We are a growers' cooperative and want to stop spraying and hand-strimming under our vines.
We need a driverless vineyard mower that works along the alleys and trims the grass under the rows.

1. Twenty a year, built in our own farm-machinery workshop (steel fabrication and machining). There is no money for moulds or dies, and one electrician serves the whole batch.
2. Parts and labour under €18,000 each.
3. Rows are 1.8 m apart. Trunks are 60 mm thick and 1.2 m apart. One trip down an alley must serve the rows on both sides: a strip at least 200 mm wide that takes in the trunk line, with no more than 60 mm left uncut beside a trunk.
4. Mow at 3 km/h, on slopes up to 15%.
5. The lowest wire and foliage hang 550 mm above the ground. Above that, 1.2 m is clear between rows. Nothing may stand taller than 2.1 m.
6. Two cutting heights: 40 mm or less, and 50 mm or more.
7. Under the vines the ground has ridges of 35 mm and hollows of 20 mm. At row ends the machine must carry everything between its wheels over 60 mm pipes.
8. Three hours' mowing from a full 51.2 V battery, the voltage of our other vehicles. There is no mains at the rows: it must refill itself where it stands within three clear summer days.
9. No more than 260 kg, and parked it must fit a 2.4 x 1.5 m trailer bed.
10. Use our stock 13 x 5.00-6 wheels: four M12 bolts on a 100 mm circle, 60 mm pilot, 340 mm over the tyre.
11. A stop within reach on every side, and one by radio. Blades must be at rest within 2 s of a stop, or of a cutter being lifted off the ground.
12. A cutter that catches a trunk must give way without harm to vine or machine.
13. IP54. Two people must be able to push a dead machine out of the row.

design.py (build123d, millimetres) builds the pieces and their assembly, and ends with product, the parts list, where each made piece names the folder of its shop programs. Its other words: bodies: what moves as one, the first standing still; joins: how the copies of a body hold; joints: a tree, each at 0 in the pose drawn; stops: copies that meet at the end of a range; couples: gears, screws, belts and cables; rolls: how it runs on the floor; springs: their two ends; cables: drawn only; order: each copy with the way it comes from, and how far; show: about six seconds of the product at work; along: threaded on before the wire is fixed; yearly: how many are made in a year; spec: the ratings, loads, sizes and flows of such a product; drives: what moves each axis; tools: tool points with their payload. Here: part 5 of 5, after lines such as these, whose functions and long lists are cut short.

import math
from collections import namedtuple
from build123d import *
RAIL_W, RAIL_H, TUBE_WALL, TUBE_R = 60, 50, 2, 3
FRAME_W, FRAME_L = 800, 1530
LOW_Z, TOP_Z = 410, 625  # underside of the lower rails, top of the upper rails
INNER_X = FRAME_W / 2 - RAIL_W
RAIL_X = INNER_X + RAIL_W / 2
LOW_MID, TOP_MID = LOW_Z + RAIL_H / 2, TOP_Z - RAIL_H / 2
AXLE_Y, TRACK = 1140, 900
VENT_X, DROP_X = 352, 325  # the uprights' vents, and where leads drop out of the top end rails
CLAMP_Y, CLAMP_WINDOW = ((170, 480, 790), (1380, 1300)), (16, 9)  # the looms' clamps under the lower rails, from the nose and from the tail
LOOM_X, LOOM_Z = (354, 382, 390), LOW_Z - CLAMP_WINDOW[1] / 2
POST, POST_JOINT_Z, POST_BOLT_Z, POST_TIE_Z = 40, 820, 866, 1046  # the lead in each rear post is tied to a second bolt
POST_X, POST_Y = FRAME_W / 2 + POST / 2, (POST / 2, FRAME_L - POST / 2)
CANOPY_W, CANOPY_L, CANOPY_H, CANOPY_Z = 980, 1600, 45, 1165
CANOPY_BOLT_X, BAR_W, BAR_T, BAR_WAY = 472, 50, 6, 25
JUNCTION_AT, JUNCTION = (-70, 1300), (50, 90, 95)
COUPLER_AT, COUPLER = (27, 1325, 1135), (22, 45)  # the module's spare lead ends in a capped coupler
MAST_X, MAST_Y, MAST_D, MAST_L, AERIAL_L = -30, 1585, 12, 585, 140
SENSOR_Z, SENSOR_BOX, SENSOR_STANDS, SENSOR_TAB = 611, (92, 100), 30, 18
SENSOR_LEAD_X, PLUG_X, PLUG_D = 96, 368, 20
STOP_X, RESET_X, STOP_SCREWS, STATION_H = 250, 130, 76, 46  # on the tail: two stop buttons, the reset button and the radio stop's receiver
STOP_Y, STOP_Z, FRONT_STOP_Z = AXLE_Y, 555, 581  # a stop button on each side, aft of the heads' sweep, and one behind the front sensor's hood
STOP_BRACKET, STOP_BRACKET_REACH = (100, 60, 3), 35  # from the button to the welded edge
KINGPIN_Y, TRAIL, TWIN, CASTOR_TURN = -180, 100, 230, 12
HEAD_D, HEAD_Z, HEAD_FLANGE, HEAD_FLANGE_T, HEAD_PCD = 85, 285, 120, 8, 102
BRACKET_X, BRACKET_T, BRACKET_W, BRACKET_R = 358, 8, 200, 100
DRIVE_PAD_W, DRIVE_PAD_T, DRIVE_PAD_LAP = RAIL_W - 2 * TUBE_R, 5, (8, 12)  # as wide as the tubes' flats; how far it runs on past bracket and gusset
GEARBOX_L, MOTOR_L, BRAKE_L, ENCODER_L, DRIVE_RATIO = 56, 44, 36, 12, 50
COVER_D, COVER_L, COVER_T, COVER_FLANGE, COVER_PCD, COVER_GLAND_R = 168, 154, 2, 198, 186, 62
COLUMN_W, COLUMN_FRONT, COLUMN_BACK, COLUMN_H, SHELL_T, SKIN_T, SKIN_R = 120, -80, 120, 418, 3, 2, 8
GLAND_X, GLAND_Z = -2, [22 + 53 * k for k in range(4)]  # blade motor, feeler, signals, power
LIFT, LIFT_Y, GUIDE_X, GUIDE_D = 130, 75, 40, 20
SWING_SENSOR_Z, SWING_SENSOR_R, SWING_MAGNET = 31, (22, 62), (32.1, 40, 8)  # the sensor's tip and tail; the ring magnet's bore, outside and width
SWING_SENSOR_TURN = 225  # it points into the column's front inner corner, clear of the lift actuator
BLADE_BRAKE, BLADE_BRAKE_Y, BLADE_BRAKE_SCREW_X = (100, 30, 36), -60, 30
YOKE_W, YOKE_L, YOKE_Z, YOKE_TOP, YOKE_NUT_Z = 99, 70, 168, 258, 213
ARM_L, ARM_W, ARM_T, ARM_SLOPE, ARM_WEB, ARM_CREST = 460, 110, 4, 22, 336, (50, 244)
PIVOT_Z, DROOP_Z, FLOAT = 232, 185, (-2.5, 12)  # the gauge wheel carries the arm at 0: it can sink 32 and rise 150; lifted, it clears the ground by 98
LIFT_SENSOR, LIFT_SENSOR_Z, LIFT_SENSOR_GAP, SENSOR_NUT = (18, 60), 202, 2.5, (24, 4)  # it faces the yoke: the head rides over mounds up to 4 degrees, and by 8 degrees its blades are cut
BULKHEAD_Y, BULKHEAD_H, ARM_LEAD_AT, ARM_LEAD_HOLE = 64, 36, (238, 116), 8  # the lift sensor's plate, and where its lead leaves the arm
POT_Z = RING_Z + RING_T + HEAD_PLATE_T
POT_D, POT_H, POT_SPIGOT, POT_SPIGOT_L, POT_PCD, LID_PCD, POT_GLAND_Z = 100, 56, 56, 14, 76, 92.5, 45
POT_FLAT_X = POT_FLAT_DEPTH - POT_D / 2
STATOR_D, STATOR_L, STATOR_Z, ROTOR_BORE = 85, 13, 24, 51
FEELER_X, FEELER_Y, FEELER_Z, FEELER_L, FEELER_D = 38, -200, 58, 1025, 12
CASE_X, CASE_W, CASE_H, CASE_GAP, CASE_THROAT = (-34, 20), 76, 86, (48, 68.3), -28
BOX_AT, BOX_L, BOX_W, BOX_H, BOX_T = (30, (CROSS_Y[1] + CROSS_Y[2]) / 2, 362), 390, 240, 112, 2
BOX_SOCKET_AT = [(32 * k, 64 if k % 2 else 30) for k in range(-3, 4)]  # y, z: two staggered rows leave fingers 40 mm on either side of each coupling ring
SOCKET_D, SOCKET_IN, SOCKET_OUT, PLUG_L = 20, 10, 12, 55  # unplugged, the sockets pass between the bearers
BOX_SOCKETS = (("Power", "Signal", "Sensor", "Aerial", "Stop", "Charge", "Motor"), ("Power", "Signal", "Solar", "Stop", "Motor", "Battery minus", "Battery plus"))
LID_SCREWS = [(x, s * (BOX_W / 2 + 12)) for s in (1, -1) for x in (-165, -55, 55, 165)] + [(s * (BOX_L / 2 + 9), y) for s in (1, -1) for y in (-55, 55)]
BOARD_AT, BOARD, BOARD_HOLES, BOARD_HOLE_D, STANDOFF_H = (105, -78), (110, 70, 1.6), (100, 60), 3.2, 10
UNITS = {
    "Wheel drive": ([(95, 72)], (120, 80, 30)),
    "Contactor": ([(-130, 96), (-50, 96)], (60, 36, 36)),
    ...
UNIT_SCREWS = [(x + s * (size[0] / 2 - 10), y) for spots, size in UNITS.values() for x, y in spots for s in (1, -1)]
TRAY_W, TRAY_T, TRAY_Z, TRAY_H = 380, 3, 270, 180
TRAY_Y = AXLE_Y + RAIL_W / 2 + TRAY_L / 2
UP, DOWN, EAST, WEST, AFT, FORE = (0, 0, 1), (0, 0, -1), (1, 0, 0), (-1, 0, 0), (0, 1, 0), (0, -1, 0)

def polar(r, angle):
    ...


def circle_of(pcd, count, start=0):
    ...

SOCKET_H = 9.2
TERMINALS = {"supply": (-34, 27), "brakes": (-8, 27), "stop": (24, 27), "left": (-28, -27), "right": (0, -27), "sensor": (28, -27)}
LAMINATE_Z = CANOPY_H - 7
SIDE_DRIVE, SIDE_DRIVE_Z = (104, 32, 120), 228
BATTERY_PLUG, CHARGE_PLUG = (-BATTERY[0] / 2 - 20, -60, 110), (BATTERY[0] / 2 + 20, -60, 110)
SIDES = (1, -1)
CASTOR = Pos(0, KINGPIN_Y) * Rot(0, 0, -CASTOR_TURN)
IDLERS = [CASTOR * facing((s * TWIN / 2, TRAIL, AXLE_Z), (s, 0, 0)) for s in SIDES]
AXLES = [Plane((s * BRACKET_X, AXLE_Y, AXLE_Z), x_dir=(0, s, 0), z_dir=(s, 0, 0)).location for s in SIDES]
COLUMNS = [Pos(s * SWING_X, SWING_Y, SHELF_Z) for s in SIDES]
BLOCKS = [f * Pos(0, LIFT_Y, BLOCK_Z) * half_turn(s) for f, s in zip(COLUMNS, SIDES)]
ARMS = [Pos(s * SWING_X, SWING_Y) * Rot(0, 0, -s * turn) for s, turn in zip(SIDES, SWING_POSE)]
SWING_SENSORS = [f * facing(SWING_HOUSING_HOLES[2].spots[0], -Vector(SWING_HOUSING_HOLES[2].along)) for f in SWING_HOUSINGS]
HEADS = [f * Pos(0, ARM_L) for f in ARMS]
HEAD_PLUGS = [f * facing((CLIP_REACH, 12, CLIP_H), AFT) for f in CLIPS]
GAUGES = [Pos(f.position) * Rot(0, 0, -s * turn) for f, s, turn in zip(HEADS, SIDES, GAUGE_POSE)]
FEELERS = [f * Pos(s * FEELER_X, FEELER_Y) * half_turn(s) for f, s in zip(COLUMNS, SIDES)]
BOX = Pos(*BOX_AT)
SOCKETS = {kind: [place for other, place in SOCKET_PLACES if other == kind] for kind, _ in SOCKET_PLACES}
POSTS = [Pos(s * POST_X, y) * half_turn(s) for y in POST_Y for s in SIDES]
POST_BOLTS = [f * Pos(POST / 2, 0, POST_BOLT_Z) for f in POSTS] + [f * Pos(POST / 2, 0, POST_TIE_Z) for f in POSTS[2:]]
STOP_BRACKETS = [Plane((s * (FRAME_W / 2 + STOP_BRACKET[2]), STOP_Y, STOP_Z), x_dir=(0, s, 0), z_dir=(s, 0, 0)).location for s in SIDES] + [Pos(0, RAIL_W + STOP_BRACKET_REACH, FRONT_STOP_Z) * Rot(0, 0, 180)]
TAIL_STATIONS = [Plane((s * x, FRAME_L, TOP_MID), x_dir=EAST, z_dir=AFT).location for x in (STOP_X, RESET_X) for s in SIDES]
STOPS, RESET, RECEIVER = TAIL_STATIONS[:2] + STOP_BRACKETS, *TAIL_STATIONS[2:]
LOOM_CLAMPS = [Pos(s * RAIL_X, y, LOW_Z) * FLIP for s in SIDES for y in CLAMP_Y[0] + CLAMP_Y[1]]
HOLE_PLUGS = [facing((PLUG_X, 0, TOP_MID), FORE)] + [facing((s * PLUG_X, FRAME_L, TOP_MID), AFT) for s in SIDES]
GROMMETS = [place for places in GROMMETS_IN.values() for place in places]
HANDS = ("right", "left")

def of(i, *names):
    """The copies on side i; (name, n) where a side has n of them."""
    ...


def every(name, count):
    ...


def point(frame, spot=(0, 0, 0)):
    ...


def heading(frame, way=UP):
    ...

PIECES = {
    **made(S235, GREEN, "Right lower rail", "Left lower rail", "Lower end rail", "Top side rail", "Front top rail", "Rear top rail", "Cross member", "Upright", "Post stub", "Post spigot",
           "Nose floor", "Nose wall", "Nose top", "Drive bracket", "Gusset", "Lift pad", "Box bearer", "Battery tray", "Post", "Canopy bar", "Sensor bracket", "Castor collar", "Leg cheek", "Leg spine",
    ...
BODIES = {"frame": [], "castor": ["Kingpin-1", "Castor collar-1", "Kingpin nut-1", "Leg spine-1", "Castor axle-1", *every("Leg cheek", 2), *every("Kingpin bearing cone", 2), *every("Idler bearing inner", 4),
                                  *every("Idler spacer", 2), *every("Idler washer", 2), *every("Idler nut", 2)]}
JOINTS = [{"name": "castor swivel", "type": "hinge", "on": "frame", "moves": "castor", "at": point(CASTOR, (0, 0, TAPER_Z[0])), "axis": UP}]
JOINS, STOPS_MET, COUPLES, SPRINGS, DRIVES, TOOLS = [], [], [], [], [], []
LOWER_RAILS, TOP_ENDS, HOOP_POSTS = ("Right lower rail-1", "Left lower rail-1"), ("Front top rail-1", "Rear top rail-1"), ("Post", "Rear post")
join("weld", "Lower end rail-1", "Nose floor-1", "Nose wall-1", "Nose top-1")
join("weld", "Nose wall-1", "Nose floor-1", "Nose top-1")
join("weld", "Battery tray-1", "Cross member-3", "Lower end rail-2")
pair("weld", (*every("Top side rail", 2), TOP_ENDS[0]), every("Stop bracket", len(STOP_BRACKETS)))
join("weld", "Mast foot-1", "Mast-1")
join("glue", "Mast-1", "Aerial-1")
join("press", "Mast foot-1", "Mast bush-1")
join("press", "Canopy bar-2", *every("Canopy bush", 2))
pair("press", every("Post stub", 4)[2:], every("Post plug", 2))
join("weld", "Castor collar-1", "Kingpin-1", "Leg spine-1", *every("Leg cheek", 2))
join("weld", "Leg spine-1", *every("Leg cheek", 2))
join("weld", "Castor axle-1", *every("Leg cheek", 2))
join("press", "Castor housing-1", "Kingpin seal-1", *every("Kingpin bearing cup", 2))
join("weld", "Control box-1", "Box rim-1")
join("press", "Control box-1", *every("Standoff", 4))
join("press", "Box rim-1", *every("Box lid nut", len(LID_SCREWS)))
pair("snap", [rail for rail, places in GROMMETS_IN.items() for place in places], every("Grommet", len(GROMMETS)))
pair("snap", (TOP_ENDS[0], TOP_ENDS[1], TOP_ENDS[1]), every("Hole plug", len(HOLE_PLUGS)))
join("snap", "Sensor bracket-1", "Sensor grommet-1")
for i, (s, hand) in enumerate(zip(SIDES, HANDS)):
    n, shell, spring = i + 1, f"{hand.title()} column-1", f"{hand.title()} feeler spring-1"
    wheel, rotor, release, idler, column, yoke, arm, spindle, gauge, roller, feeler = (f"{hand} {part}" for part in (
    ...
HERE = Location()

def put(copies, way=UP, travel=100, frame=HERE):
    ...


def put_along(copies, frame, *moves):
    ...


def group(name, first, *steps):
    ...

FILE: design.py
def bearing(name, k):
    return [f"{name} bearing inner-{k}", f"{name} bearing outer-{k}"]


ORDER = [
    {"put": [LOWER_RAILS[0]]}, put(every("Lower end rail", 2)), put(every("Cross member", 3)), put(LOWER_RAILS[1], WEST), put(every("Upright", 4)), put(every("Lift pad", 2)),
    put(every("Top side rail", 2)), put(list(TOP_ENDS)),
    *[put(f"Slot shield-{k + 1}", EAST, 30, place) for k, place in enumerate(BLOCKS)], *[put(f"Stop bracket-{k + 1}", UP, 60, place) for k, place in enumerate(STOP_BRACKETS)],
    *[step for k in range(1, 5) for step in (group(f"stub {k}", f"Post stub-{k}", put(f"Post spigot-{k}")), put(f"@stub {k}", EAST, 100, POSTS[k - 1]))],
    put(every("Post guide", 2), UP, 150), put("Nose floor-1", FORE), put("Nose wall-1"), put("Nose top-1"), put(every("Drive pad", 2), DOWN), put(every("Drive bracket", 2), DOWN), put(every("Gusset", 2), DOWN, 400),
    put(every("Box bearer", 2), UP, 250), put("Battery tray-1", DOWN, 250),
    *[put(f"Grommet-{k + 1}", UP, 30, place) for k, place in enumerate(GROMMETS)], *[put(f"Hole plug-{k + 1}", UP, 30, place) for k, place in enumerate(HOLE_PLUGS)],
    group("kingpin", "Castor collar-1", put("Kingpin-1")),
    group("castor leg", "Leg cheek-1", put("Leg spine-1", WEST, 60, CASTOR), put("Leg cheek-2", WEST, 60, CASTOR), put("@kingpin"), put("Castor axle-1", EAST, 250, CASTOR)),
    group("castor", "Castor housing-1", put(["Kingpin bearing cup-1", "Kingpin bearing cone-1"], DOWN, 50), put("Kingpin seal-1", DOWN, 30), put("@castor leg", DOWN, 150),
          put(["Kingpin bearing cup-2", "Kingpin bearing cone-2"], UP, 60), put("Kingpin nut-1", UP, 40), put("Grease nipple-1", AFT, 40)),
    put("@castor", DOWN, 60), *[put_along(f"Castor screw-{k + 1}", HERE, (0, 0, -30), (5 * x, 0, 0)) for k, (x, y) in enumerate(circle_of(HEAD_PCD, 4, 45))],
]
for i, (s, hand) in enumerate(zip(SIDES, HANDS)):
    n, out, inward = i + 1, (s, 0, 0), (-s, 0, 0)
    idler, axle, block, arm, head, gauge, feeler = IDLERS[i], AXLES[i], BLOCKS[i], ARMS[i], HEADS[i], GAUGES[i], FEELERS[i]
    bushes, pivots = of(i, ("Guide bush", 4)), of(i, ("Pivot screw", 4))
    ORDER += [
        group(f"{hand} idler hub", f"Idler hub-{n}", put(bearing("Idler", 2 * n - 1), DOWN, 30, idler), put(f"Idler spacer-{n}", UP, 60, idler), put(bearing("Idler", 2 * n), UP, 30, idler)),
        put(f"@{hand} idler hub", UP, 120, idler), put(f"Idler washer-{n}", UP, 50, idler), put(f"Idler nut-{n}", UP, 50, idler),
        put(of(i + 2, "Tyre", "Rim"), UP, 150, idler), put(of(i + 2, ("Wheel bolt", 4)), UP, 70, idler),
        group(f"{hand} axle", f"Axle housing-{n}", put(bearing("Axle", 2 * n - 1), DOWN, 40, axle), put(f"Axle spacer-{n}", UP, 70, axle), put(bearing("Axle", 2 * n), UP, 40, axle),
              put(f"Axle seal-{n}", UP, 20, axle), put(f"Wheel shaft-{n}", DOWN, 160, axle), put(of(i, ("Wheel key", 2)), EAST, 70, axle)),
        put(f"@{hand} axle", UP, 60, axle),
        put(of(i, "Gearbox case", "Gearbox output", "Wheel motor stator", "Wheel motor rotor", "Wheel brake", "Release cam", "Wheel encoder"), DOWN, 60, axle), put(of(i, ("Gearbox screw", 4)), UP, 100, axle),
        put(f"Drive hub-{n}", UP, 90, axle), put(f"Hub washer-{n}", UP, 40, axle), put(f"Hub nut-{n}", UP, 40, axle),
        group(f"{hand} motor cover", f"Motor cover-{n}", put(f"Cover gland-{n}", DOWN, 20, axle), put(f"Cover gland nut-{n}", UP, 170, axle)),
        put(f"Cover gasket-{n}", DOWN, 170, axle), put(f"@{hand} motor cover", DOWN, 170, axle), put(of(i, ("Motor cover screw", 6)), DOWN, 170, axle),
        *[put(copy, DOWN, 30, axle) for copy in of(i, "Release seal", "Release lever", "Lever washer", "Lever screw")],
        put(of(i, "Tyre", "Rim"), UP, 150, axle), put(of(i, ("Wheel bolt", 4)), UP, 70, axle),
        group(f"{hand} lift block", f"Lift block-{n}", put(bushes[:2], UP, 30), put(bushes[2:], DOWN, 30), put(of(i, "Lift actuator", "Lift rod"), UP, 230), put(of(i, ("Actuator screw", 4)), UP, 120)),
        group(f"{hand} swing shaft", f"Swing shaft-{n}", put(bearing("Swing", 2 * n - 1), UP, 110), put(f"Swing spacer-{n}", UP, 100), put(f"Swing magnet-{n}", UP, 80)),
        group(f"{hand} swing unit", f"Swing housing-{n}", put(f"@{hand} swing shaft", DOWN, 120), put(bearing("Swing", 2 * n), UP, 90),  # each bearing is pressed by its outer ring
              put(f"Swing circlip-{n}", UP, 70), put_along(f"Clutch key-{n}", arm, (6, 0, 0), (0, 0, 70)), put(f"Slip clutch-{n}", UP, 70), put(f"Swing sensor-{n}", UP, 40, SWING_SENSORS[i])),
        group(f"{hand} feeler hub", f"Feeler hub-{n}", put(f"Feeler rod-{n}", EAST, 60, feeler), put(of(i, ("Rod set screw", 2)), AFT, 30), put(f"Rod pad-{n}", EAST, 80, feeler)),
        group(f"{hand} feeler", f"Feeler case-{n}", put_along(f"Feeler bush-{2 * n - 1}", feeler, (0, 0, 10), (50, 0, 0)), put_along(f"Feeler bush-{2 * n}", feeler, (0, 0, -10), (50, 0, 0)),
              put(f"@{hand} feeler hub", EAST, 60, feeler), put(f"Feeler shaft-{n}", UP, 70), put(f"Feeler magnet-{n}", UP, 20), put(f"Feeler cross pin-{n}", AFT, 60), put(f"Feeler peg-{n}", DOWN, 80),
              put(f"{hand.title()} feeler spring-1", DOWN, 50), put(f"Angle sensor-{n}", UP, 20), put(of(i, ("Angle sensor screw", 2)), UP, 30),
              put(f"Grease screw-{2 * n - 1}", AFT, 20, feeler), put(f"Grease screw-{2 * n}", FORE, 20, feeler)),
        group(f"{hand} shelf", f"Shelf-{n}", put(f"Swing stop-{n}", DOWN, 30)),
        group(f"{hand} column", f"{hand.title()} column-1", put(f"@{hand} shelf", DOWN, 30), put(f"Column top-{n}", UP, 40),
              put(of(i, ("Column gland", 4)), FORE, 30), put_along(of(i, ("Column gland nut", 4)), HERE, (0, 15, 0), (s * 100, 0, 0)),
              put(f"Side drive-{n}", out, 130), put(of(i, ("Side drive screw", 2)), FORE, 20), put(f"Blade brake-{n}", out, 130), put(of(i, ("Blade brake screw", 2)), UP, 30), put(f"Stop sleeve-{n}", DOWN, 80),
              put_along(f"@{hand} swing unit", HERE, (0, 0, 95), (s * 130, 0, 0)), put(of(i, ("Swing housing screw", 4)), DOWN, 100),
              put_along(of(i, "Swing motor", "Swing motor output"), HERE, (0, 0, 35), (s * 130, 0, 0)), put(of(i, ("Swing motor screw", 4)), UP, 320),
              put(f"@{hand} lift block", out, 150), put(of(i, ("Guide bar", 2)), UP, 430), put(of(i, ("Guide bar screw", 2)), DOWN, 30), put(f"Lift rod screw-{n}", UP, 40),
              put(f"Column cover-{n}", out, 140), put(of(i, ("Column cover screw", 4)), out, 20),
              put(f"Rest pin-{n}", UP, 30), put(of(i, "Damper case", "Damper rotor"), UP, 30), put(of(i, ("Damper screw", 2)), DOWN, 30), put(f"@{hand} feeler", UP, 50), put(of(i, ("Feeler case screw", 2)), DOWN, 30),
              put(f"Yoke key-{n}", EAST, 80, arm), put(f"Yoke-{n}", DOWN, 90), put(f"Yoke washer-{n}", DOWN, 60), put(f"Yoke nut-{n}", DOWN, 60)),
        put(f"@{hand} column", out, 100), put(of(i, ("Lift block screw", 4)), inward, 80),
        group(f"{hand} rotor", f"Spindle-{n}", put(f"Blade motor rotor-{n}", UP, 60), put(bearing("Spindle", 2 * n), UP, 30)),
        group(f"{hand} motor lid", f"Motor lid-{n}", put(f"Lid seal-{n}", DOWN, 20)),
        group(f"{hand} blade motor", f"Motor pot-{n}", put(bearing("Spindle", 2 * n - 1), UP, 70), put(f"Blade motor stator-{n}", UP, 50),
              put(f"@{hand} rotor", UP, 100),  # a tube through the seal's bore backs the inner ring
              put(f"Wave washer-{n}", UP, 20), put(f"@{hand} motor lid", UP, 30), put(of(i, ("Lid screw", 4)), UP, 30),
              put(f"Gauge stop pin-{n}", UP, 30), put(f"Spindle seal-{n}", DOWN, 40), put(f"Pot gland-{n}", WEST, 20, head)),
        group(f"{hand} disc", f"Disc hub-{n}", put(f"Disc-{n}", DOWN, 20), put(of(i, ("Disc screw", 3)), DOWN, 20), put(of(i, ("Blade", 3)), DOWN, 20), put(of(i, ("Blade screw", 3)), DOWN, 20),
              put(of(i, ("Blade nut", 3)), UP, 30)),
        group(f"{hand} gauge arm", f"Gauge back-{n}", put(f"Gauge hub-{n}", UP, 70), put(f"Gauge bridge-{n}", DOWN, 40), put(f"Gauge cheek-{2 * n - 1}", EAST, 30, gauge), put(f"Gauge cheek-{2 * n}", WEST, 30, gauge),
              put(f"Gauge bush-{2 * n - 1}", UP, 30), put(f"Gauge bush-{2 * n}", DOWN, 50), put(of(i, "Gauge tyre", "Gauge wheel", "Gauge axle tube"), DOWN, 130),
              put(f"Gauge bolt-{n}", EAST, 140, gauge), put(f"Gauge nut-{n}", WEST, 30, gauge)),
        group(f"{hand} ring", f"Guard ring-{n}", put(of(i, ("Comb stud", 4), ("Shield stud", 4)), UP, 30)),
        group(f"{hand} comb", f"Comb-{n}", put(f"Comb ring-{n}", UP, 20)),
        group(f"{hand} lift sensor", f"Lift sensor-{n}", put(f"Lift sensor nut-{2 * n - 1}", FORE, 30, arm)),
        group(f"{hand} arm", f"Swing arm-{n}", put(f"Head plate-{n}", DOWN, 30), put(f"Arm bulkhead-{n}", DOWN, 50),
              put(f"@{hand} lift sensor", FORE, 130, arm), put(f"Lift sensor nut-{2 * n}", AFT, 35, arm), put(f"Arm grommet-{n}", WEST, 20, arm),
              put_along(f"Pivot bush-{2 * n - 1}", arm, (-10, 0, 0), (0, -50, 0)), put_along(f"Pivot bush-{2 * n}", arm, (10, 0, 0), (0, -50, 0)),
              put(f"@{hand} blade motor", UP, 60), put(f"@{hand} ring", DOWN, 40), put(of(i, ("Pot screw", 4)), DOWN, 40), put(f"Spindle key-{n}", EAST, 30, head),
              put(f"Blade shield-{n}", DOWN, 40), put(of(i, ("Shield washer", 4)), DOWN, 30), put(of(i, ("Shield nut", 4)), DOWN, 30), put(f"@{hand} comb", DOWN, 40), put(of(i, ("Comb nut", 4)), DOWN, 30),
              put(f"@{hand} disc", DOWN, 40), put(f"Skid dome-{n}", DOWN, 30), put(f"Cutter washer-{n}", DOWN, 20), put(f"Cutter screw-{n}", DOWN, 30),
              put(f"@{hand} gauge arm", UP, 80), put(f"Gauge shim-{n}", UP, 20), put(f"Gauge spring washer-{n}", UP, 20), put(f"Gauge washer-{n}", UP, 20), put(f"Gauge screw-{n}", UP, 30),
              put(f"Cable clip-{n}", WEST, 20, arm), put(f"Clip screw-{n}", WEST, 20, arm), put(f"Head socket-{n}", DOWN, 40, HEAD_PLUGS[i])),
        put(f"@{hand} arm", AFT, 80, arm), put(pivots[::2], EAST, 40, arm), put(pivots[1::2], WEST, 40, arm), put(f"Head plug-{n}", UP, 20, HEAD_PLUGS[i]),
    ]
BOX_UNITS = [f"{name}-{k + 1}" for name, (spots, size) in UNITS.items() for k in range(len(spots))]
ORDER += [
    group("control box", "Control box-1", put("Box rim-1", UP, 20), put(every("Standoff", 4), DOWN, 20), put(every("Box lid nut", len(LID_SCREWS)), DOWN, 120),
          put(BOX_UNITS, UP, 130), put(every("Unit screw", len(UNIT_SCREWS)), DOWN, 20), put("Controller board-1", UP, 130), put(every("Board screw", 4), UP, 130),
          *[put(f"{kind} socket-{k + 1}", UP, 30, place) for kind, places in SOCKETS.items() for k, place in enumerate(places)],
          *[put_along(of(i, ("Socket nut", len(BOX_SOCKET_AT))), HERE, (-15 * s, 0, 0), (0, 0, 100)) for i, s in enumerate(SIDES)],
          put("Box gasket-1", UP, 30), put(every("Lid spacer", len(LID_SCREWS)), UP, 20), put("Box lid-1", UP, 30), put(every("Box lid screw", len(LID_SCREWS)), UP, 20)),  # wired, tested and shut on the bench
    put(every("Box mount", 4), UP, 40), put("@control box", UP, 300), put(every("Mount nut", 4), UP, 30),
    *[put_along(f"{kind} plug-{k + 1}", HERE, (15 * heading(place)[0], 0, 0), (0, 0, -80)) for kind, places in SOCKETS.items() for k, place in enumerate(places)],
    put(every("Loom clamp", len(LOOM_CLAMPS)), DOWN, 20), put(every("Loom clamp screw", len(LOOM_CLAMPS)), DOWN, 20),  # the looms are laid in with their plugs on
    put("Battery-1", UP, 400), put(every("Battery screw", 4), DOWN, 30),
    group("front sensor", "Sensor bracket-1", put("Sensor grommet-1", EAST, 30), put(["Range sensor-1", "Range sensor bezel-1"], FORE, 40), put(every("Sensor screw", 4), FORE, 20),
          put(every("Sensor nut", 4), AFT, 40)),
    put("@front sensor", FORE, 30), put(every("Bracket screw", 2), FORE, 50),
    *[put(of(k, "Stop station", "Stop button"), UP, 30, place) for k, place in enumerate(STOPS)], put(["Reset station-1", "Reset button-1"], AFT, 30), put("Stop receiver-1", AFT, 30),
    put(every("Stop screw", 2 * len(TAIL_STATIONS)), AFT, 80), *[put(of(k, ("Stop bracket screw", 2)), UP, 80, place) for k, place in enumerate(STOP_BRACKETS)],
    *[step for k, posts in enumerate(HOOP_POSTS, 1) for step in (group(f"hoop {k}", f"Canopy bar-{k}", put(every(posts, 2), DOWN, 30)), put(f"@hoop {k}", UP, 120))],
    *[step for k, post in enumerate(POST_BOLTS, 1) for step in (put(f"Post sleeve-{k}", WEST, 50, post), put(f"Post bolt-{k}", EAST, 70, post), put(f"Post nut-{k}", WEST, 30, post))],
    put(every("Canopy bush", 2), UP, 20), put(every("Post plug", 2), DOWN, 20), put(["Module frame-1", "Module laminate-1", "Junction box-1", "Module coupler-1", *every("Module corner screw", 8)], UP, 100), put(every("Module screw", 4), DOWN, 30),
    group("mast", "Mast foot-1", put("Mast-1", UP, 30), put("Aerial-1", UP, 40), put("Mast bush-1", DOWN, 20)), put("@mast", AFT, 100), put(every("Mast screw", 2), DOWN, 30),
]


# ---------------------------------------------------------------- cables
def via(body, frame, *stations):
    """Stations of a cable: (spot, way) in that frame."""
    return [[body, point(frame, spot), heading(frame, way)] for spot, way in stations]


def handed(s, *stations):
    return [((s * x, y, z), (s * u, v, w)) for (x, y, z), (u, v, w) in stations]


def cable(d, *runs, finish="black rubber"):
    return {"d": d, "finish": finish, "through": [station for run in runs for station in run]}


def plug(name, dx=0, dy=0, k=0):
    """A plug on top of a unit in the control box."""
    (x, y), height = UNITS[name][0][k], UNITS[name][1][2]
    return x + dx, y + dy, BOX_T + height


def terminal(name):
    """The mouth of a socket on the controller board."""
    return BOARD_AT[0] + TERMINALS[name][0], BOARD_AT[1] + TERMINALS[name][1], STANDOFF_H + BOARD[2] + SOCKET_H


def socket(s, kind):
    """(y, z) of that circuit's socket in the box's end wall on side s."""
    return BOX_SOCKET_AT[BOX_SOCKETS[s < 0].index(kind)]


def inside_box(s, kind, end, d, finish="black rubber"):
    """From the back of a socket, and down onto a unit's plug. From the lower row it first rises beside the wall."""
    (y, z), x = socket(s, kind), s * (BOX_L / 2 - SOCKET_IN)
    if z < BOX_H / 3:
        r = 3 * d + 1
        way = Vector(end[0] - x + s * r, end[1] - y, 0)
        over = [((x - s * r, y, z + r), UP), ((end[0] - way.X / 2, end[1] - way.Y / 2, BOX_H - 30), tuple(way))]
    else:
        r, way = z - end[2], Vector(end[0] - s * (BOX_L / 2 - 50), end[1] - y, 0).normalized()
        over = [((end[0] - way.X * r, end[1] - way.Y * r, z), tuple(way))] if way.X * s < 0 else []
    return cable(d, via("frame", BOX, ((x, y, z), (-s, 0, 0)), *over, (end, DOWN)), finish=finish)


def plug_end(s, kind):
    """Where the cable leaves a plug; x is counted outward."""
    y, z = socket(s, kind)
    return s * BOX_AT[0] + BOX_L / 2 + PLUG_L, BOX_AT[1] + y, BOX_AT[2] + z


def into_plug(s, kind):
    return via("frame", HERE, *handed(s, (plug_end(s, kind), WEST)))


def up_into_plug(s, kind, r):
    x, y, z = plug_end(s, kind)
    return via("frame", HERE, *handed(s, ((x + r, y, z - r), UP))) + into_plug(s, kind)


def under_rail(s, x, way, kind):
    """Through the clamps under a lower rail at x, from the nose (way 1) or the tail (-1), and over to a plug. From the tail it dips under the drive pad."""
    (_, y, z), r, along = plug_end(s, kind), x - INNER_X + 14, (0, way, 0)
    clamps = [((x, at + way * side, LOOM_Z), along) for at in CLAMP_Y[way < 0] for side in (-10, 10)]
    low = LOOM_Z - 1 - (DRIVE_PAD_T if way < 0 else 0)
    dip = [((x, AXLE_Y + BRACKET_W / 2 + DRIVE_PAD_LAP[0], low), along)] if way < 0 else []
    return via("frame", HERE, *handed(s, *clamps, *dip, ((x, y - way * r, low), along), ((x - r, y, LOOM_Z - 1), (-1, 0, (z - LOOM_Z) / 65)))) + into_plug(s, kind)


def under_side_stop(s, dy):
    """From a side stop button up into the top rail; dy is negative toward the nose."""
    y = STOP_Y + dy
    return via("frame", HERE, *handed(s, ((FRAME_W / 2 + STOP_BRACKET[2], y, STOP_Z), WEST), ((RAIL_X + 15, y, STOP_Z), WEST), ((RAIL_X, y, STOP_Z + 15), UP), ((RAIL_X, y, TOP_MID - 18), UP),
                                      ((RAIL_X, y + math.copysign(22, dy), TOP_MID + 4), (0, dy, 0))))


def down_beside_upright(s, way, x):
    """Out of a top end rail, down the upright's inner face, and under the lower rail to x."""
    y, near = RAIL_W / 2 if way > 0 else FRAME_L - RAIL_W / 2, INNER_X - 5
    return via("frame", HERE, *handed(s, ((DROP_X - 22, y, TOP_MID), EAST), ((DROP_X, y, TOP_Z - RAIL_H + 5), DOWN), ((DROP_X, y, TOP_Z - RAIL_H - 5), DOWN), ((near, y + way * 38, LOW_Z + RAIL_H + 10), DOWN),
                                      ((near, y + way * 40, LOW_Z + 10), DOWN), ((near + 22, y + way * 48, LOW_Z - 12), (1, way * 0.6, 0)), ((x - 6, y + way * 82, LOOM_Z - 5), (0.5, way, 0.2))))


def down_post(s):
    """Down a rear post, past its bolts, and over to the lower rail."""
    x, y, aside = POST_X, POST_Y[1], 11
    return via("frame", HERE, *handed(s, ((x, y, CANOPY_Z + 2), DOWN), ((x, y, CANOPY_Z - 20), DOWN), ((x, y + aside, POST_TIE_Z + 30), DOWN), ((x, y + aside, POST_BOLT_Z - 60), DOWN),
                                      ((x, y, LOW_Z + 30), DOWN), ((x, y, LOW_Z - 5), DOWN), ((x - 8, y - 34, LOW_Z - 38), (-0.25, -1, 0))))


def bridge(start, end, d=4, finish="red rubber"):
    """A lead inside the control box, from plug to plug."""
    way = Vector(end[0] - start[0], end[1] - start[1], 0)
    top = BOX_H - 14 if way.length > 90 else max(start[2], end[2]) + way.length / 2
    return cable(d, via("frame", BOX, (start, UP), (((start[0] + end[0]) / 2, (start[1] + end[1]) / 2, top), tuple(way)), (end, DOWN)), finish=finish)


# Supply: battery 51.2 V (60 A fuse, isolator). Plus, 10 mm2 -> contactor 1 -> contactor 2 -> the fuse block's switched feed. Minus, 10 mm2 -> the fuse block's minus bar.
# The precharge relay bridges contactor 2 with 22 ohm (2.3 A; the drives' 3 mF charge with 66 ms). Contactor 2's coil is fed only by that relay's timed contact, so it closes 0.5 s later, on under 0.1 V.
# Switched: wheel drive (40 A fuse, 2 x 6 mm2); each side drive (20 A fuse, 2 x 2.5 mm2).
# Ahead of the contactors, by the fuse block's second feed: converter (5 A fuse), whose 24 V 4 A run the safety relay, the controller board and the navigation computer.
# Charging: module (32 V 9.4 A, 2 x 1.5 mm2) -> solar charger -> the battery's charging socket (10 A fuse), on the cells' side of the isolator. With the isolator off, all else is dead.
# Wheel motors (12 A, 20 A peak), their encoders and Hall sensors: wheel drive, by one hybrid cable each; the same cable carries the 24 V 0.8 A brake from the controller board,
# and the switch of its hand release, which bars the wheel drive while a lever is over.
# Blade motor (9 A, 26 A peak), swing motor (4 A) with encoder, lift actuator (24 V 3 A), swing and feeler sensors (5 V): the side drive in each column, which talks CAN to the controller board.
# The safety relay's inputs, two channels each: five stop buttons and the radio stop in series; tilt switch; the navigation computer's watchdog; each head's lift sensor, by head plug, side drive's terminals and signal cable.
# Its outputs: 1, contactor 1; 2, precharge relay, and through it contactor 2; 3, by the controller board, the wheel brakes and the side drives' enable;
# 4 and 5, by the signal cables, the right and the left blade's enable and the coil of its brake. A blade brake that drops puts its resistors across the motor: the disc's 120 J are gone in 1 s.
# A stop, a tilt or the watchdog opens all outputs. A lifted head opens its blade's output at once, and all of them after 10 s. The blades run only in the lowest 30 mm of the lift.
# The blue button resets the safety relay, but only if the mirror contacts report both contactors open.
# Leads of several cores are drawn as one cable, and the units' plugs as its ends; the aerial's feed is one coax
CABLES = []

for i, (s, hand) in enumerate(zip(SIDES, HANDS)):
    column, place, z = f"{hand} column", COLUMNS[i], GLAND_Z
    nose, back, low = COLUMN_FRONT - 26, COLUMN_FRONT + 9, SIDE_DRIVE_Z

    def outward(k):
        return handed(s, ((GLAND_X, back, z[k]), FORE), ((GLAND_X, nose, z[k]), FORE))

    power = via(column, place, *handed(s, ((GLAND_X, back + 22, low), DOWN), ((GLAND_X, back + 22, z[3] + 25), DOWN), ((GLAND_X, back - 3, z[3]), FORE), ((GLAND_X, nose, z[3]), FORE),
                                       ((GLAND_X - 6, nose - 38, z[3] - 28), (-0.3, -0.2, -1))))
    power += via("frame", HERE, *handed(s, ((385, -10, 400), (-1, 0.3, -0.2)), ((340, 45, 305), (0, 1, -0.5)), ((346, 108, 345), (0.1, 0.4, 1))))  # a slack loop for the lift; it passes ahead of the post, where the rising shelf can't pinch it
    CABLES += [cable(8, power, under_rail(s, LOOM_X[0], 1, "Power")), inside_box(s, "Power", plug("Fuse block", 30 + s * 15, -12), 8)]
    signal = via(column, place, *handed(s, ((GLAND_X - 42, back + 21, low), DOWN), ((GLAND_X - 42, back + 21, z[2] + 21), DOWN), ((GLAND_X - 21, back + 21, z[2]), EAST)), *outward(2),
                 *handed(s, ((GLAND_X - 15, nose - 42, z[2]), (-1, -0.8, 0))))
    signal += via("frame", HERE, *handed(s, ((380, -20, 398), (-1, 0.3, -0.2)), ((312, 70, 320), (0, 1, -0.5)), ((362, 118, 345), (0.55, 0.3, 0.8))))
    CABLES += [cable(6, signal, under_rail(s, LOOM_X[1], 1, "Signal"), finish="light grey rubber" if s > 0 else "black rubber"), inside_box(s, "Signal", terminal(hand), 5),
               inside_box(s, "Signal", plug("Safety relay", -10 + s * 12, -12), 4, "blue rubber")]
    CABLES.append(cable(5, via(column, place, *handed(s, ((GLAND_X + 36, back + 18, low), DOWN), ((GLAND_X + 36, back + 18, z[1] + 18), DOWN), ((GLAND_X + 18, back + 18, z[1]), WEST)), *outward(1),
                               *handed(s, ((GLAND_X, FEELER_Y + 25, CASE_H + 7), FORE), ((FEELER_X - 15, FEELER_Y, CASE_H + 7), EAST)))))
    blade = via(column, place, *handed(s, ((GLAND_X + 48, back + 24, low), DOWN), ((GLAND_X + 48, back + 24, z[0] + 24), DOWN), ((GLAND_X + 24, back + 24, z[0]), WEST)), *outward(0))
    bend = ((GLAND_X - 32, nose - 52, z[0]), (-1, -0.4, 0)) if s > 0 else ((-GLAND_X - 32, nose - 32, z[0]), WEST)  # the right one turns inward, so it keeps ahead of the post
    blade += via(column, place, bend, ((-125, -95, -40), (-0.4, 0.7, -0.8)), ((-128, -20, -122), (0.2, 1, -0.3)))  # a slack loop for the swing
    CABLES.append(cable(8, blade, via(f"{hand} arm", HEAD_PLUGS[i], ((0, 0, PLUG_L), DOWN))))
    CABLES.append(cable(4, via(f"{hand} arm", HEAD_PLUGS[i], ((0, 0, SOCKET_OUT - PLUG_L), DOWN)),
                        via(f"{hand} arm", ARMS[i], ((-ARM_W / 2 - 2, *ARM_LEAD_AT), EAST), ((6 - ARM_W / 2, *ARM_LEAD_AT), EAST), ((-20, 205, 140), (0.2, -1, 0.45)),
                            ((0, YOKE_L / 2 + LIFT_SENSOR_GAP + LIFT_SENSOR[1], LIFT_SENSOR_Z), FORE))))  # lift sensor
    CABLES.append(cable(7, via(f"{hand} arm", HEAD_PLUGS[i], ((0, 0, SOCKET_OUT - PLUG_L), DOWN)),
                        via(f"{hand} arm", HEADS[i], ((-92, -150, 100), (-0.3, 1, 0)), ((-112, -40, POT_Z + POT_GLAND_Z - 2), AFT), ((POT_FLAT_X - 24, 0, POT_Z + POT_GLAND_Z), EAST), ((-STATOR_D / 2 + 2, 0, POT_Z + POT_GLAND_Z), EAST))))
    top, face = low + SIDE_DRIVE[2], COLUMN_FRONT + SHELL_T + SIDE_DRIVE[1]
    CABLES.append(cable(5, via(column, place, *handed(s, ((-48, face, top - 48), AFT), ((-48, -19, top - 48), AFT), ((-29, 0, top - 48), EAST)))))  # swing motor
    CABLES.append(cable(6, via(column, place, ((0, face, top - 6), AFT), ((0, face + 20, top + 14), UP), ((0, BLADE_BRAKE_Y + BLADE_BRAKE[1] / 2, top + 34), FORE))))  # blade brake
    corner = polar(SWING_SENSOR_R[1] + 12, SWING_SENSOR_TURN)
    CABLES.append(cable(4, via(column, place, *handed(s, ((*polar(SWING_SENSOR_R[1], SWING_SENSOR_TURN), SWING_SENSOR_Z), (*corner, 0)), ((*corner, SWING_SENSOR_Z + 12), UP), ((*corner, z[2]), UP),
                                                      ((-47, back + 10, low), UP)))))  # swing sensor
    CABLES.append(cable(5, via(column, place, *handed(s, ((44, face, top - 20), AFT), ((51, face + 20, top - 40), DOWN), ((51, face + 20, 110), DOWN), ((51, 3, 80), AFT))),
                        via("frame", place, *handed(s, ((46, 32, 160), UP), ((30, LIFT_Y - 30, 180), (-1, 1, 0.4)), ((14, LIFT_Y - 14, 183), (-1, 1, 0))))))  # lift actuator
    edge, y, height = plug_end(s, "Motor")
    drive = via("frame", AXLES[i], ((0, COVER_GLAND_R, -GEARBOX_L - MOTOR_L), DOWN), ((0, COVER_GLAND_R, -COVER_L - 26), DOWN))
    drive += via("frame", HERE, *handed(s, ((135, AXLE_Y - 15, 275), (0, -0.6, 1)), ((edge - 10, y + 10, height - 95), (1, -0.2, 0.3))))
    CABLES += [cable(10, drive, up_into_plug(s, "Motor", 40)), inside_box(s, "Motor", plug("Wheel drive", s * 35 - 5, s * 22), 10)]
    tail = FRAME_L - RAIL_W / 2
    stop = via("frame", HERE, *handed(s, ((STOP_X, FRAME_L, TOP_MID - 2.5), FORE), ((STOP_X, FRAME_L - 8, TOP_MID - 2.5), FORE), ((STOP_X + 22, tail, TOP_MID - 2), EAST)))
    CABLES += [cable(5, stop, down_beside_upright(s, -1, LOOM_X[1]), under_rail(s, LOOM_X[1], -1, "Stop")), inside_box(s, "Stop", plug("Safety relay", 15 + s * 20, 10), 5)]
    CABLES.append(cable(4, under_side_stop(s, 2.1), via("frame", HERE, *handed(s, ((RAIL_X, tail - 30, TOP_MID + 8), AFT), ((RAIL_X - 30, tail, TOP_MID + 8), WEST), ((STOP_X + 22, tail, TOP_MID + 4), WEST),
                                                                               ((STOP_X, FRAME_L - 8, TOP_MID + 2.5), AFT), ((STOP_X, FRAME_L, TOP_MID + 2.5), AFT)))))
    CABLES.append(cable(4, via("frame", HERE, *handed(s, ((RESET_X, FRAME_L, TOP_MID), FORE), ((RESET_X, FRAME_L - 8, TOP_MID), FORE), ((RESET_X + 20, FRAME_L - 28, TOP_MID), EAST), ((STOP_X - 23, FRAME_L - 28, TOP_MID), EAST),
                                                      ((STOP_X - 3.5, FRAME_L - 8, TOP_MID), AFT), ((STOP_X - 3.5, FRAME_L, TOP_MID), AFT)))))  # reset button, radio stop

FRONT_STOP_Y, UNDER_TOP_RAIL = RAIL_W + STOP_BRACKET_REACH, TOP_Z - RAIL_H - 16
FRONT_STOP_LEAD = via("frame", HERE, ((RAIL_X, RAIL_W, TOP_MID + 10), FORE), ((INNER_X, RAIL_W / 2, TOP_MID + 10), WEST), ((25, RAIL_W / 2, TOP_MID + 10), WEST), ((0, RAIL_W / 2, TOP_MID - 15), DOWN),
                      ((0, RAIL_W / 2, UNDER_TOP_RAIL + 13), DOWN), ((0, RAIL_W / 2 + 13, UNDER_TOP_RAIL), AFT), ((0, FRONT_STOP_Y - 15, UNDER_TOP_RAIL), AFT), ((0, FRONT_STOP_Y, UNDER_TOP_RAIL + 15), UP), ((0, FRONT_STOP_Y, FRONT_STOP_Z), UP))
CABLES.append(cable(4, under_side_stop(1, -2.1), FRONT_STOP_LEAD))
SENSOR_LEAD = via("frame", HERE, ((17, -SENSOR_STANDS / 2, SENSOR_Z + 8), EAST), ((SENSOR_BOX[0] / 2 + 4, -SENSOR_STANDS / 2, SENSOR_Z + 8), EAST), ((SENSOR_LEAD_X - 16, -24, TOP_MID + 6), (1, 0, -0.4)),
                  ((SENSOR_LEAD_X, -4, TOP_MID), AFT), ((SENSOR_LEAD_X, 8, TOP_MID), AFT), ((SENSOR_LEAD_X + 22, RAIL_W / 2, TOP_MID), EAST))
CABLES += [cable(4, SENSOR_LEAD, down_beside_upright(1, 1, LOOM_X[2]), under_rail(1, LOOM_X[2], 1, "Sensor")), inside_box(1, "Sensor", terminal("sensor"), 4)]
UNDER_RIBS = CANOPY_Z + 12
SOLAR_LEAD = via("frame", HERE, ((JUNCTION_AT[0] + JUNCTION[0] / 2 + 24, JUNCTION_AT[1], CANOPY_Z + LAMINATE_Z + 14 - JUNCTION[2]), EAST), ((45, 1260, 1150), (0.3, -0.6, 1)), ((75, 1160, UNDER_RIBS), FORE),
                 ((88, 950, UNDER_RIBS), FORE), ((88, 900, 1125), DOWN), ((-80, 900, 1008), WEST), ((-262, 900, 1120), UP), ((-262, 950, UNDER_RIBS), AFT), ((-350, 1400, UNDER_RIBS), AFT),
                 ((-POST_X + 24, POST_Y[1], CANOPY_Z + 27), WEST))
CABLES += [cable(7, SOLAR_LEAD, down_post(-1), under_rail(-1, LOOM_X[2], -1, "Solar")), inside_box(-1, "Solar", plug("Solar charger", 10, 10), 7)]
CABLES.append(cable(5, via("frame", HERE, ((JUNCTION_AT[0] + JUNCTION[0] / 2, COUPLER_AT[1], COUPLER_AT[2] + 45), EAST), (COUPLER_AT, DOWN))))
CHARGE_LEAD = via("frame", Pos(0, TRAY_Y, TRAY_Z + TRAY_T), (CHARGE_PLUG, EAST))
CHARGE_LEAD += via("frame", HERE, ((232, 1225, 372), (0, -1, -0.3)), ((238, AXLE_Y, 362), (0.1, -1, -0.1)), ((272, 1058, 345), (1, -0.8, 0)))
CABLES += [cable(6, CHARGE_LEAD, up_into_plug(1, "Charge", 28)), inside_box(1, "Charge", plug("Solar charger", 35, 15), 5)]
AERIAL_LEAD = via("frame", HERE, ((MAST_X, MAST_Y, CANOPY_Z - BAR_T + MAST_L), DOWN), ((MAST_X, MAST_Y, CANOPY_Z - 14), DOWN), ((MAST_X + 20, MAST_Y - 20, CANOPY_Z - 36), (1, -1, 0)),
                  ((120, POST_Y[1] - 50, CANOPY_Z - 15), (1, -0.1, 0.2)), ((300, POST_Y[1] - 45, CANOPY_Z + 15), (1, 0.1, 0.1)), ((POST_X - 20, POST_Y[1], CANOPY_Z + 24), EAST))
CABLES += [cable(4, AERIAL_LEAD, down_post(1), under_rail(1, LOOM_X[2], -1, "Aerial")), inside_box(1, "Aerial", plug("Navigation computer", 0, 15), 4)]
for kind, dz, end, finish in (("Battery plus", 6, plug("Contactor"), "red rubber"), ("Battery minus", -6, plug("Fuse block", 0, 20), "black rubber")):
    lead = via("frame", Pos(0, TRAY_Y, TRAY_Z + TRAY_T + dz), (BATTERY_PLUG, WEST))
    lead += via("frame", HERE, ((-236, 1220, 368 + dz), (0, -1, -0.3)), ((-244 + dz, AXLE_Y, 348 + dz), (-0.1, -1, 0)))
    CABLES += [cable(8, lead, up_into_plug(-1, kind, 33), finish=finish), inside_box(-1, kind, end, 8, finish)]
CABLES += [
    bridge(plug("Contactor", 20, 8), plug("Contactor", -10, 8, 1), 6), bridge(plug("Contactor", 18, 0, 1), plug("Fuse block", 10, 14), 6), bridge(plug("Contactor", -12, -10), plug("Fuse block", -45, -15), 4),
    bridge(plug("Fuse block", 48, 15), plug("Wheel drive", -50, 5), 5), bridge(plug("Fuse block", 48, 5), plug("Wheel drive", -50, -5), 5, "black rubber"),
    bridge(plug("Contactor", -2, -8, 1), plug("Precharge relay", -15, 5), 3), bridge(plug("Contactor", 24, -10, 1), plug("Precharge relay", 15, 5), 3),
    bridge(plug("Fuse block", -25, -15), plug("Converter", -10, 50), 4), bridge(plug("Converter", 15, 10), terminal("supply"), 4),
    bridge(plug("Converter", -15, -45), plug("Safety relay", 40, -12), 4), bridge(plug("Converter", 10, 52), plug("Navigation computer", -35, 10), 4),
    bridge(plug("Safety relay", -35, 10), plug("Contactor", -22, 8), 3, "blue rubber"), bridge(plug("Contactor", 10, -10), plug("Contactor", -22, -2, 1), 3, "blue rubber"),  # coil 1, and the mirror contacts in series
    bridge(plug("Safety relay", -20, 10), plug("Precharge relay", 0, -8), 3, "blue rubber"), bridge(plug("Precharge relay", -15, -8), plug("Contactor", -14, -10, 1), 3, "blue rubber"),  # coil 2, by the timed contact
    bridge(plug("Safety relay", 20, 10), plug("Tilt switch"), 3, "blue rubber"), bridge(plug("Safety relay", 42, 0), plug("Navigation computer", -35, -15), 3, "blue rubber"),
    bridge(terminal("supply"), plug("Safety relay", 28, -12), 3), bridge(plug("Safety relay", 10, -12), terminal("stop"), 3, "blue rubber"), bridge(terminal("brakes"), plug("Wheel drive", 0, -28), 4, "blue rubber"),
    bridge(plug("Navigation computer", 35, 0), plug("Wheel drive", 45, -25), 4, "grey rubber"),
]

product = {
    "name": "Solar vineyard mowing robot",
    "yearly": 20,
    "pieces": PIECES,
    "bodies": BODIES,
    "joins": JOINS,
    "joints": JOINTS,
    "stops": STOPS_MET,
    "couples": COUPLES,
    "springs": SPRINGS,
    "drives": DRIVES,
    "tools": TOOLS,
    "rolls": {"along": FORE, "wheels": [[f"{hand} wheel", f"Tyre-{i + 1}"] for i, hand in enumerate(HANDS)] + [[f"{hand} castor wheel", f"Tyre-{i + 3}"] for i, hand in enumerate(HANDS)]},
    "cables": CABLES,
    "order": ORDER,
    "show": [
        {"move": {"roll": 200, "castor swivel": CASTOR_TURN, "right swing": 60, "left swing": 35, "right gauge swivel": -120, "left gauge swivel": -45, "right spindle": 720, "left spindle": 720,
                  "right gauge wheel": 150, "left gauge wheel": 150}, "seconds": 1.5},
        {"move": {"roll": 500, "right feeler": 82, "right swing": 0, "right gauge swivel": -40, "right spindle": 1440, "left spindle": 1440,
                  "right gauge wheel": 380, "left gauge wheel": 380}, "seconds": 1.2},
        {"move": {"roll": 800, "right feeler": 0, "right swing": 60, "right gauge swivel": -120, "left feeler": 82, "left swing": -25, "left gauge swivel": 15, "right spindle": 2160, "left spindle": 2160,
                  "right gauge wheel": 610, "left gauge wheel": 610}, "seconds": 1.2},
        {"move": {"roll": 1100, "left feeler": 0, "left swing": 35, "left gauge swivel": -45, "left float": 2.5, "right spindle": 2880, "left spindle": 2880,
                  "right gauge wheel": 840, "left gauge wheel": 840}, "seconds": 1.2},
        {"move": {"roll": 1200, "right lift": LIFT, "left lift": LIFT, "right float": FLOAT[0], "left float": FLOAT[0], "right swing": 0, "left swing": -25, "right gauge swivel": -60, "left gauge swivel": -10}, "seconds": 1.5},
    ],
    "spec": {"grams": 236000, "volts": 51.2, "watts": 2200, "run_hours": 3, "ip": 54},
}
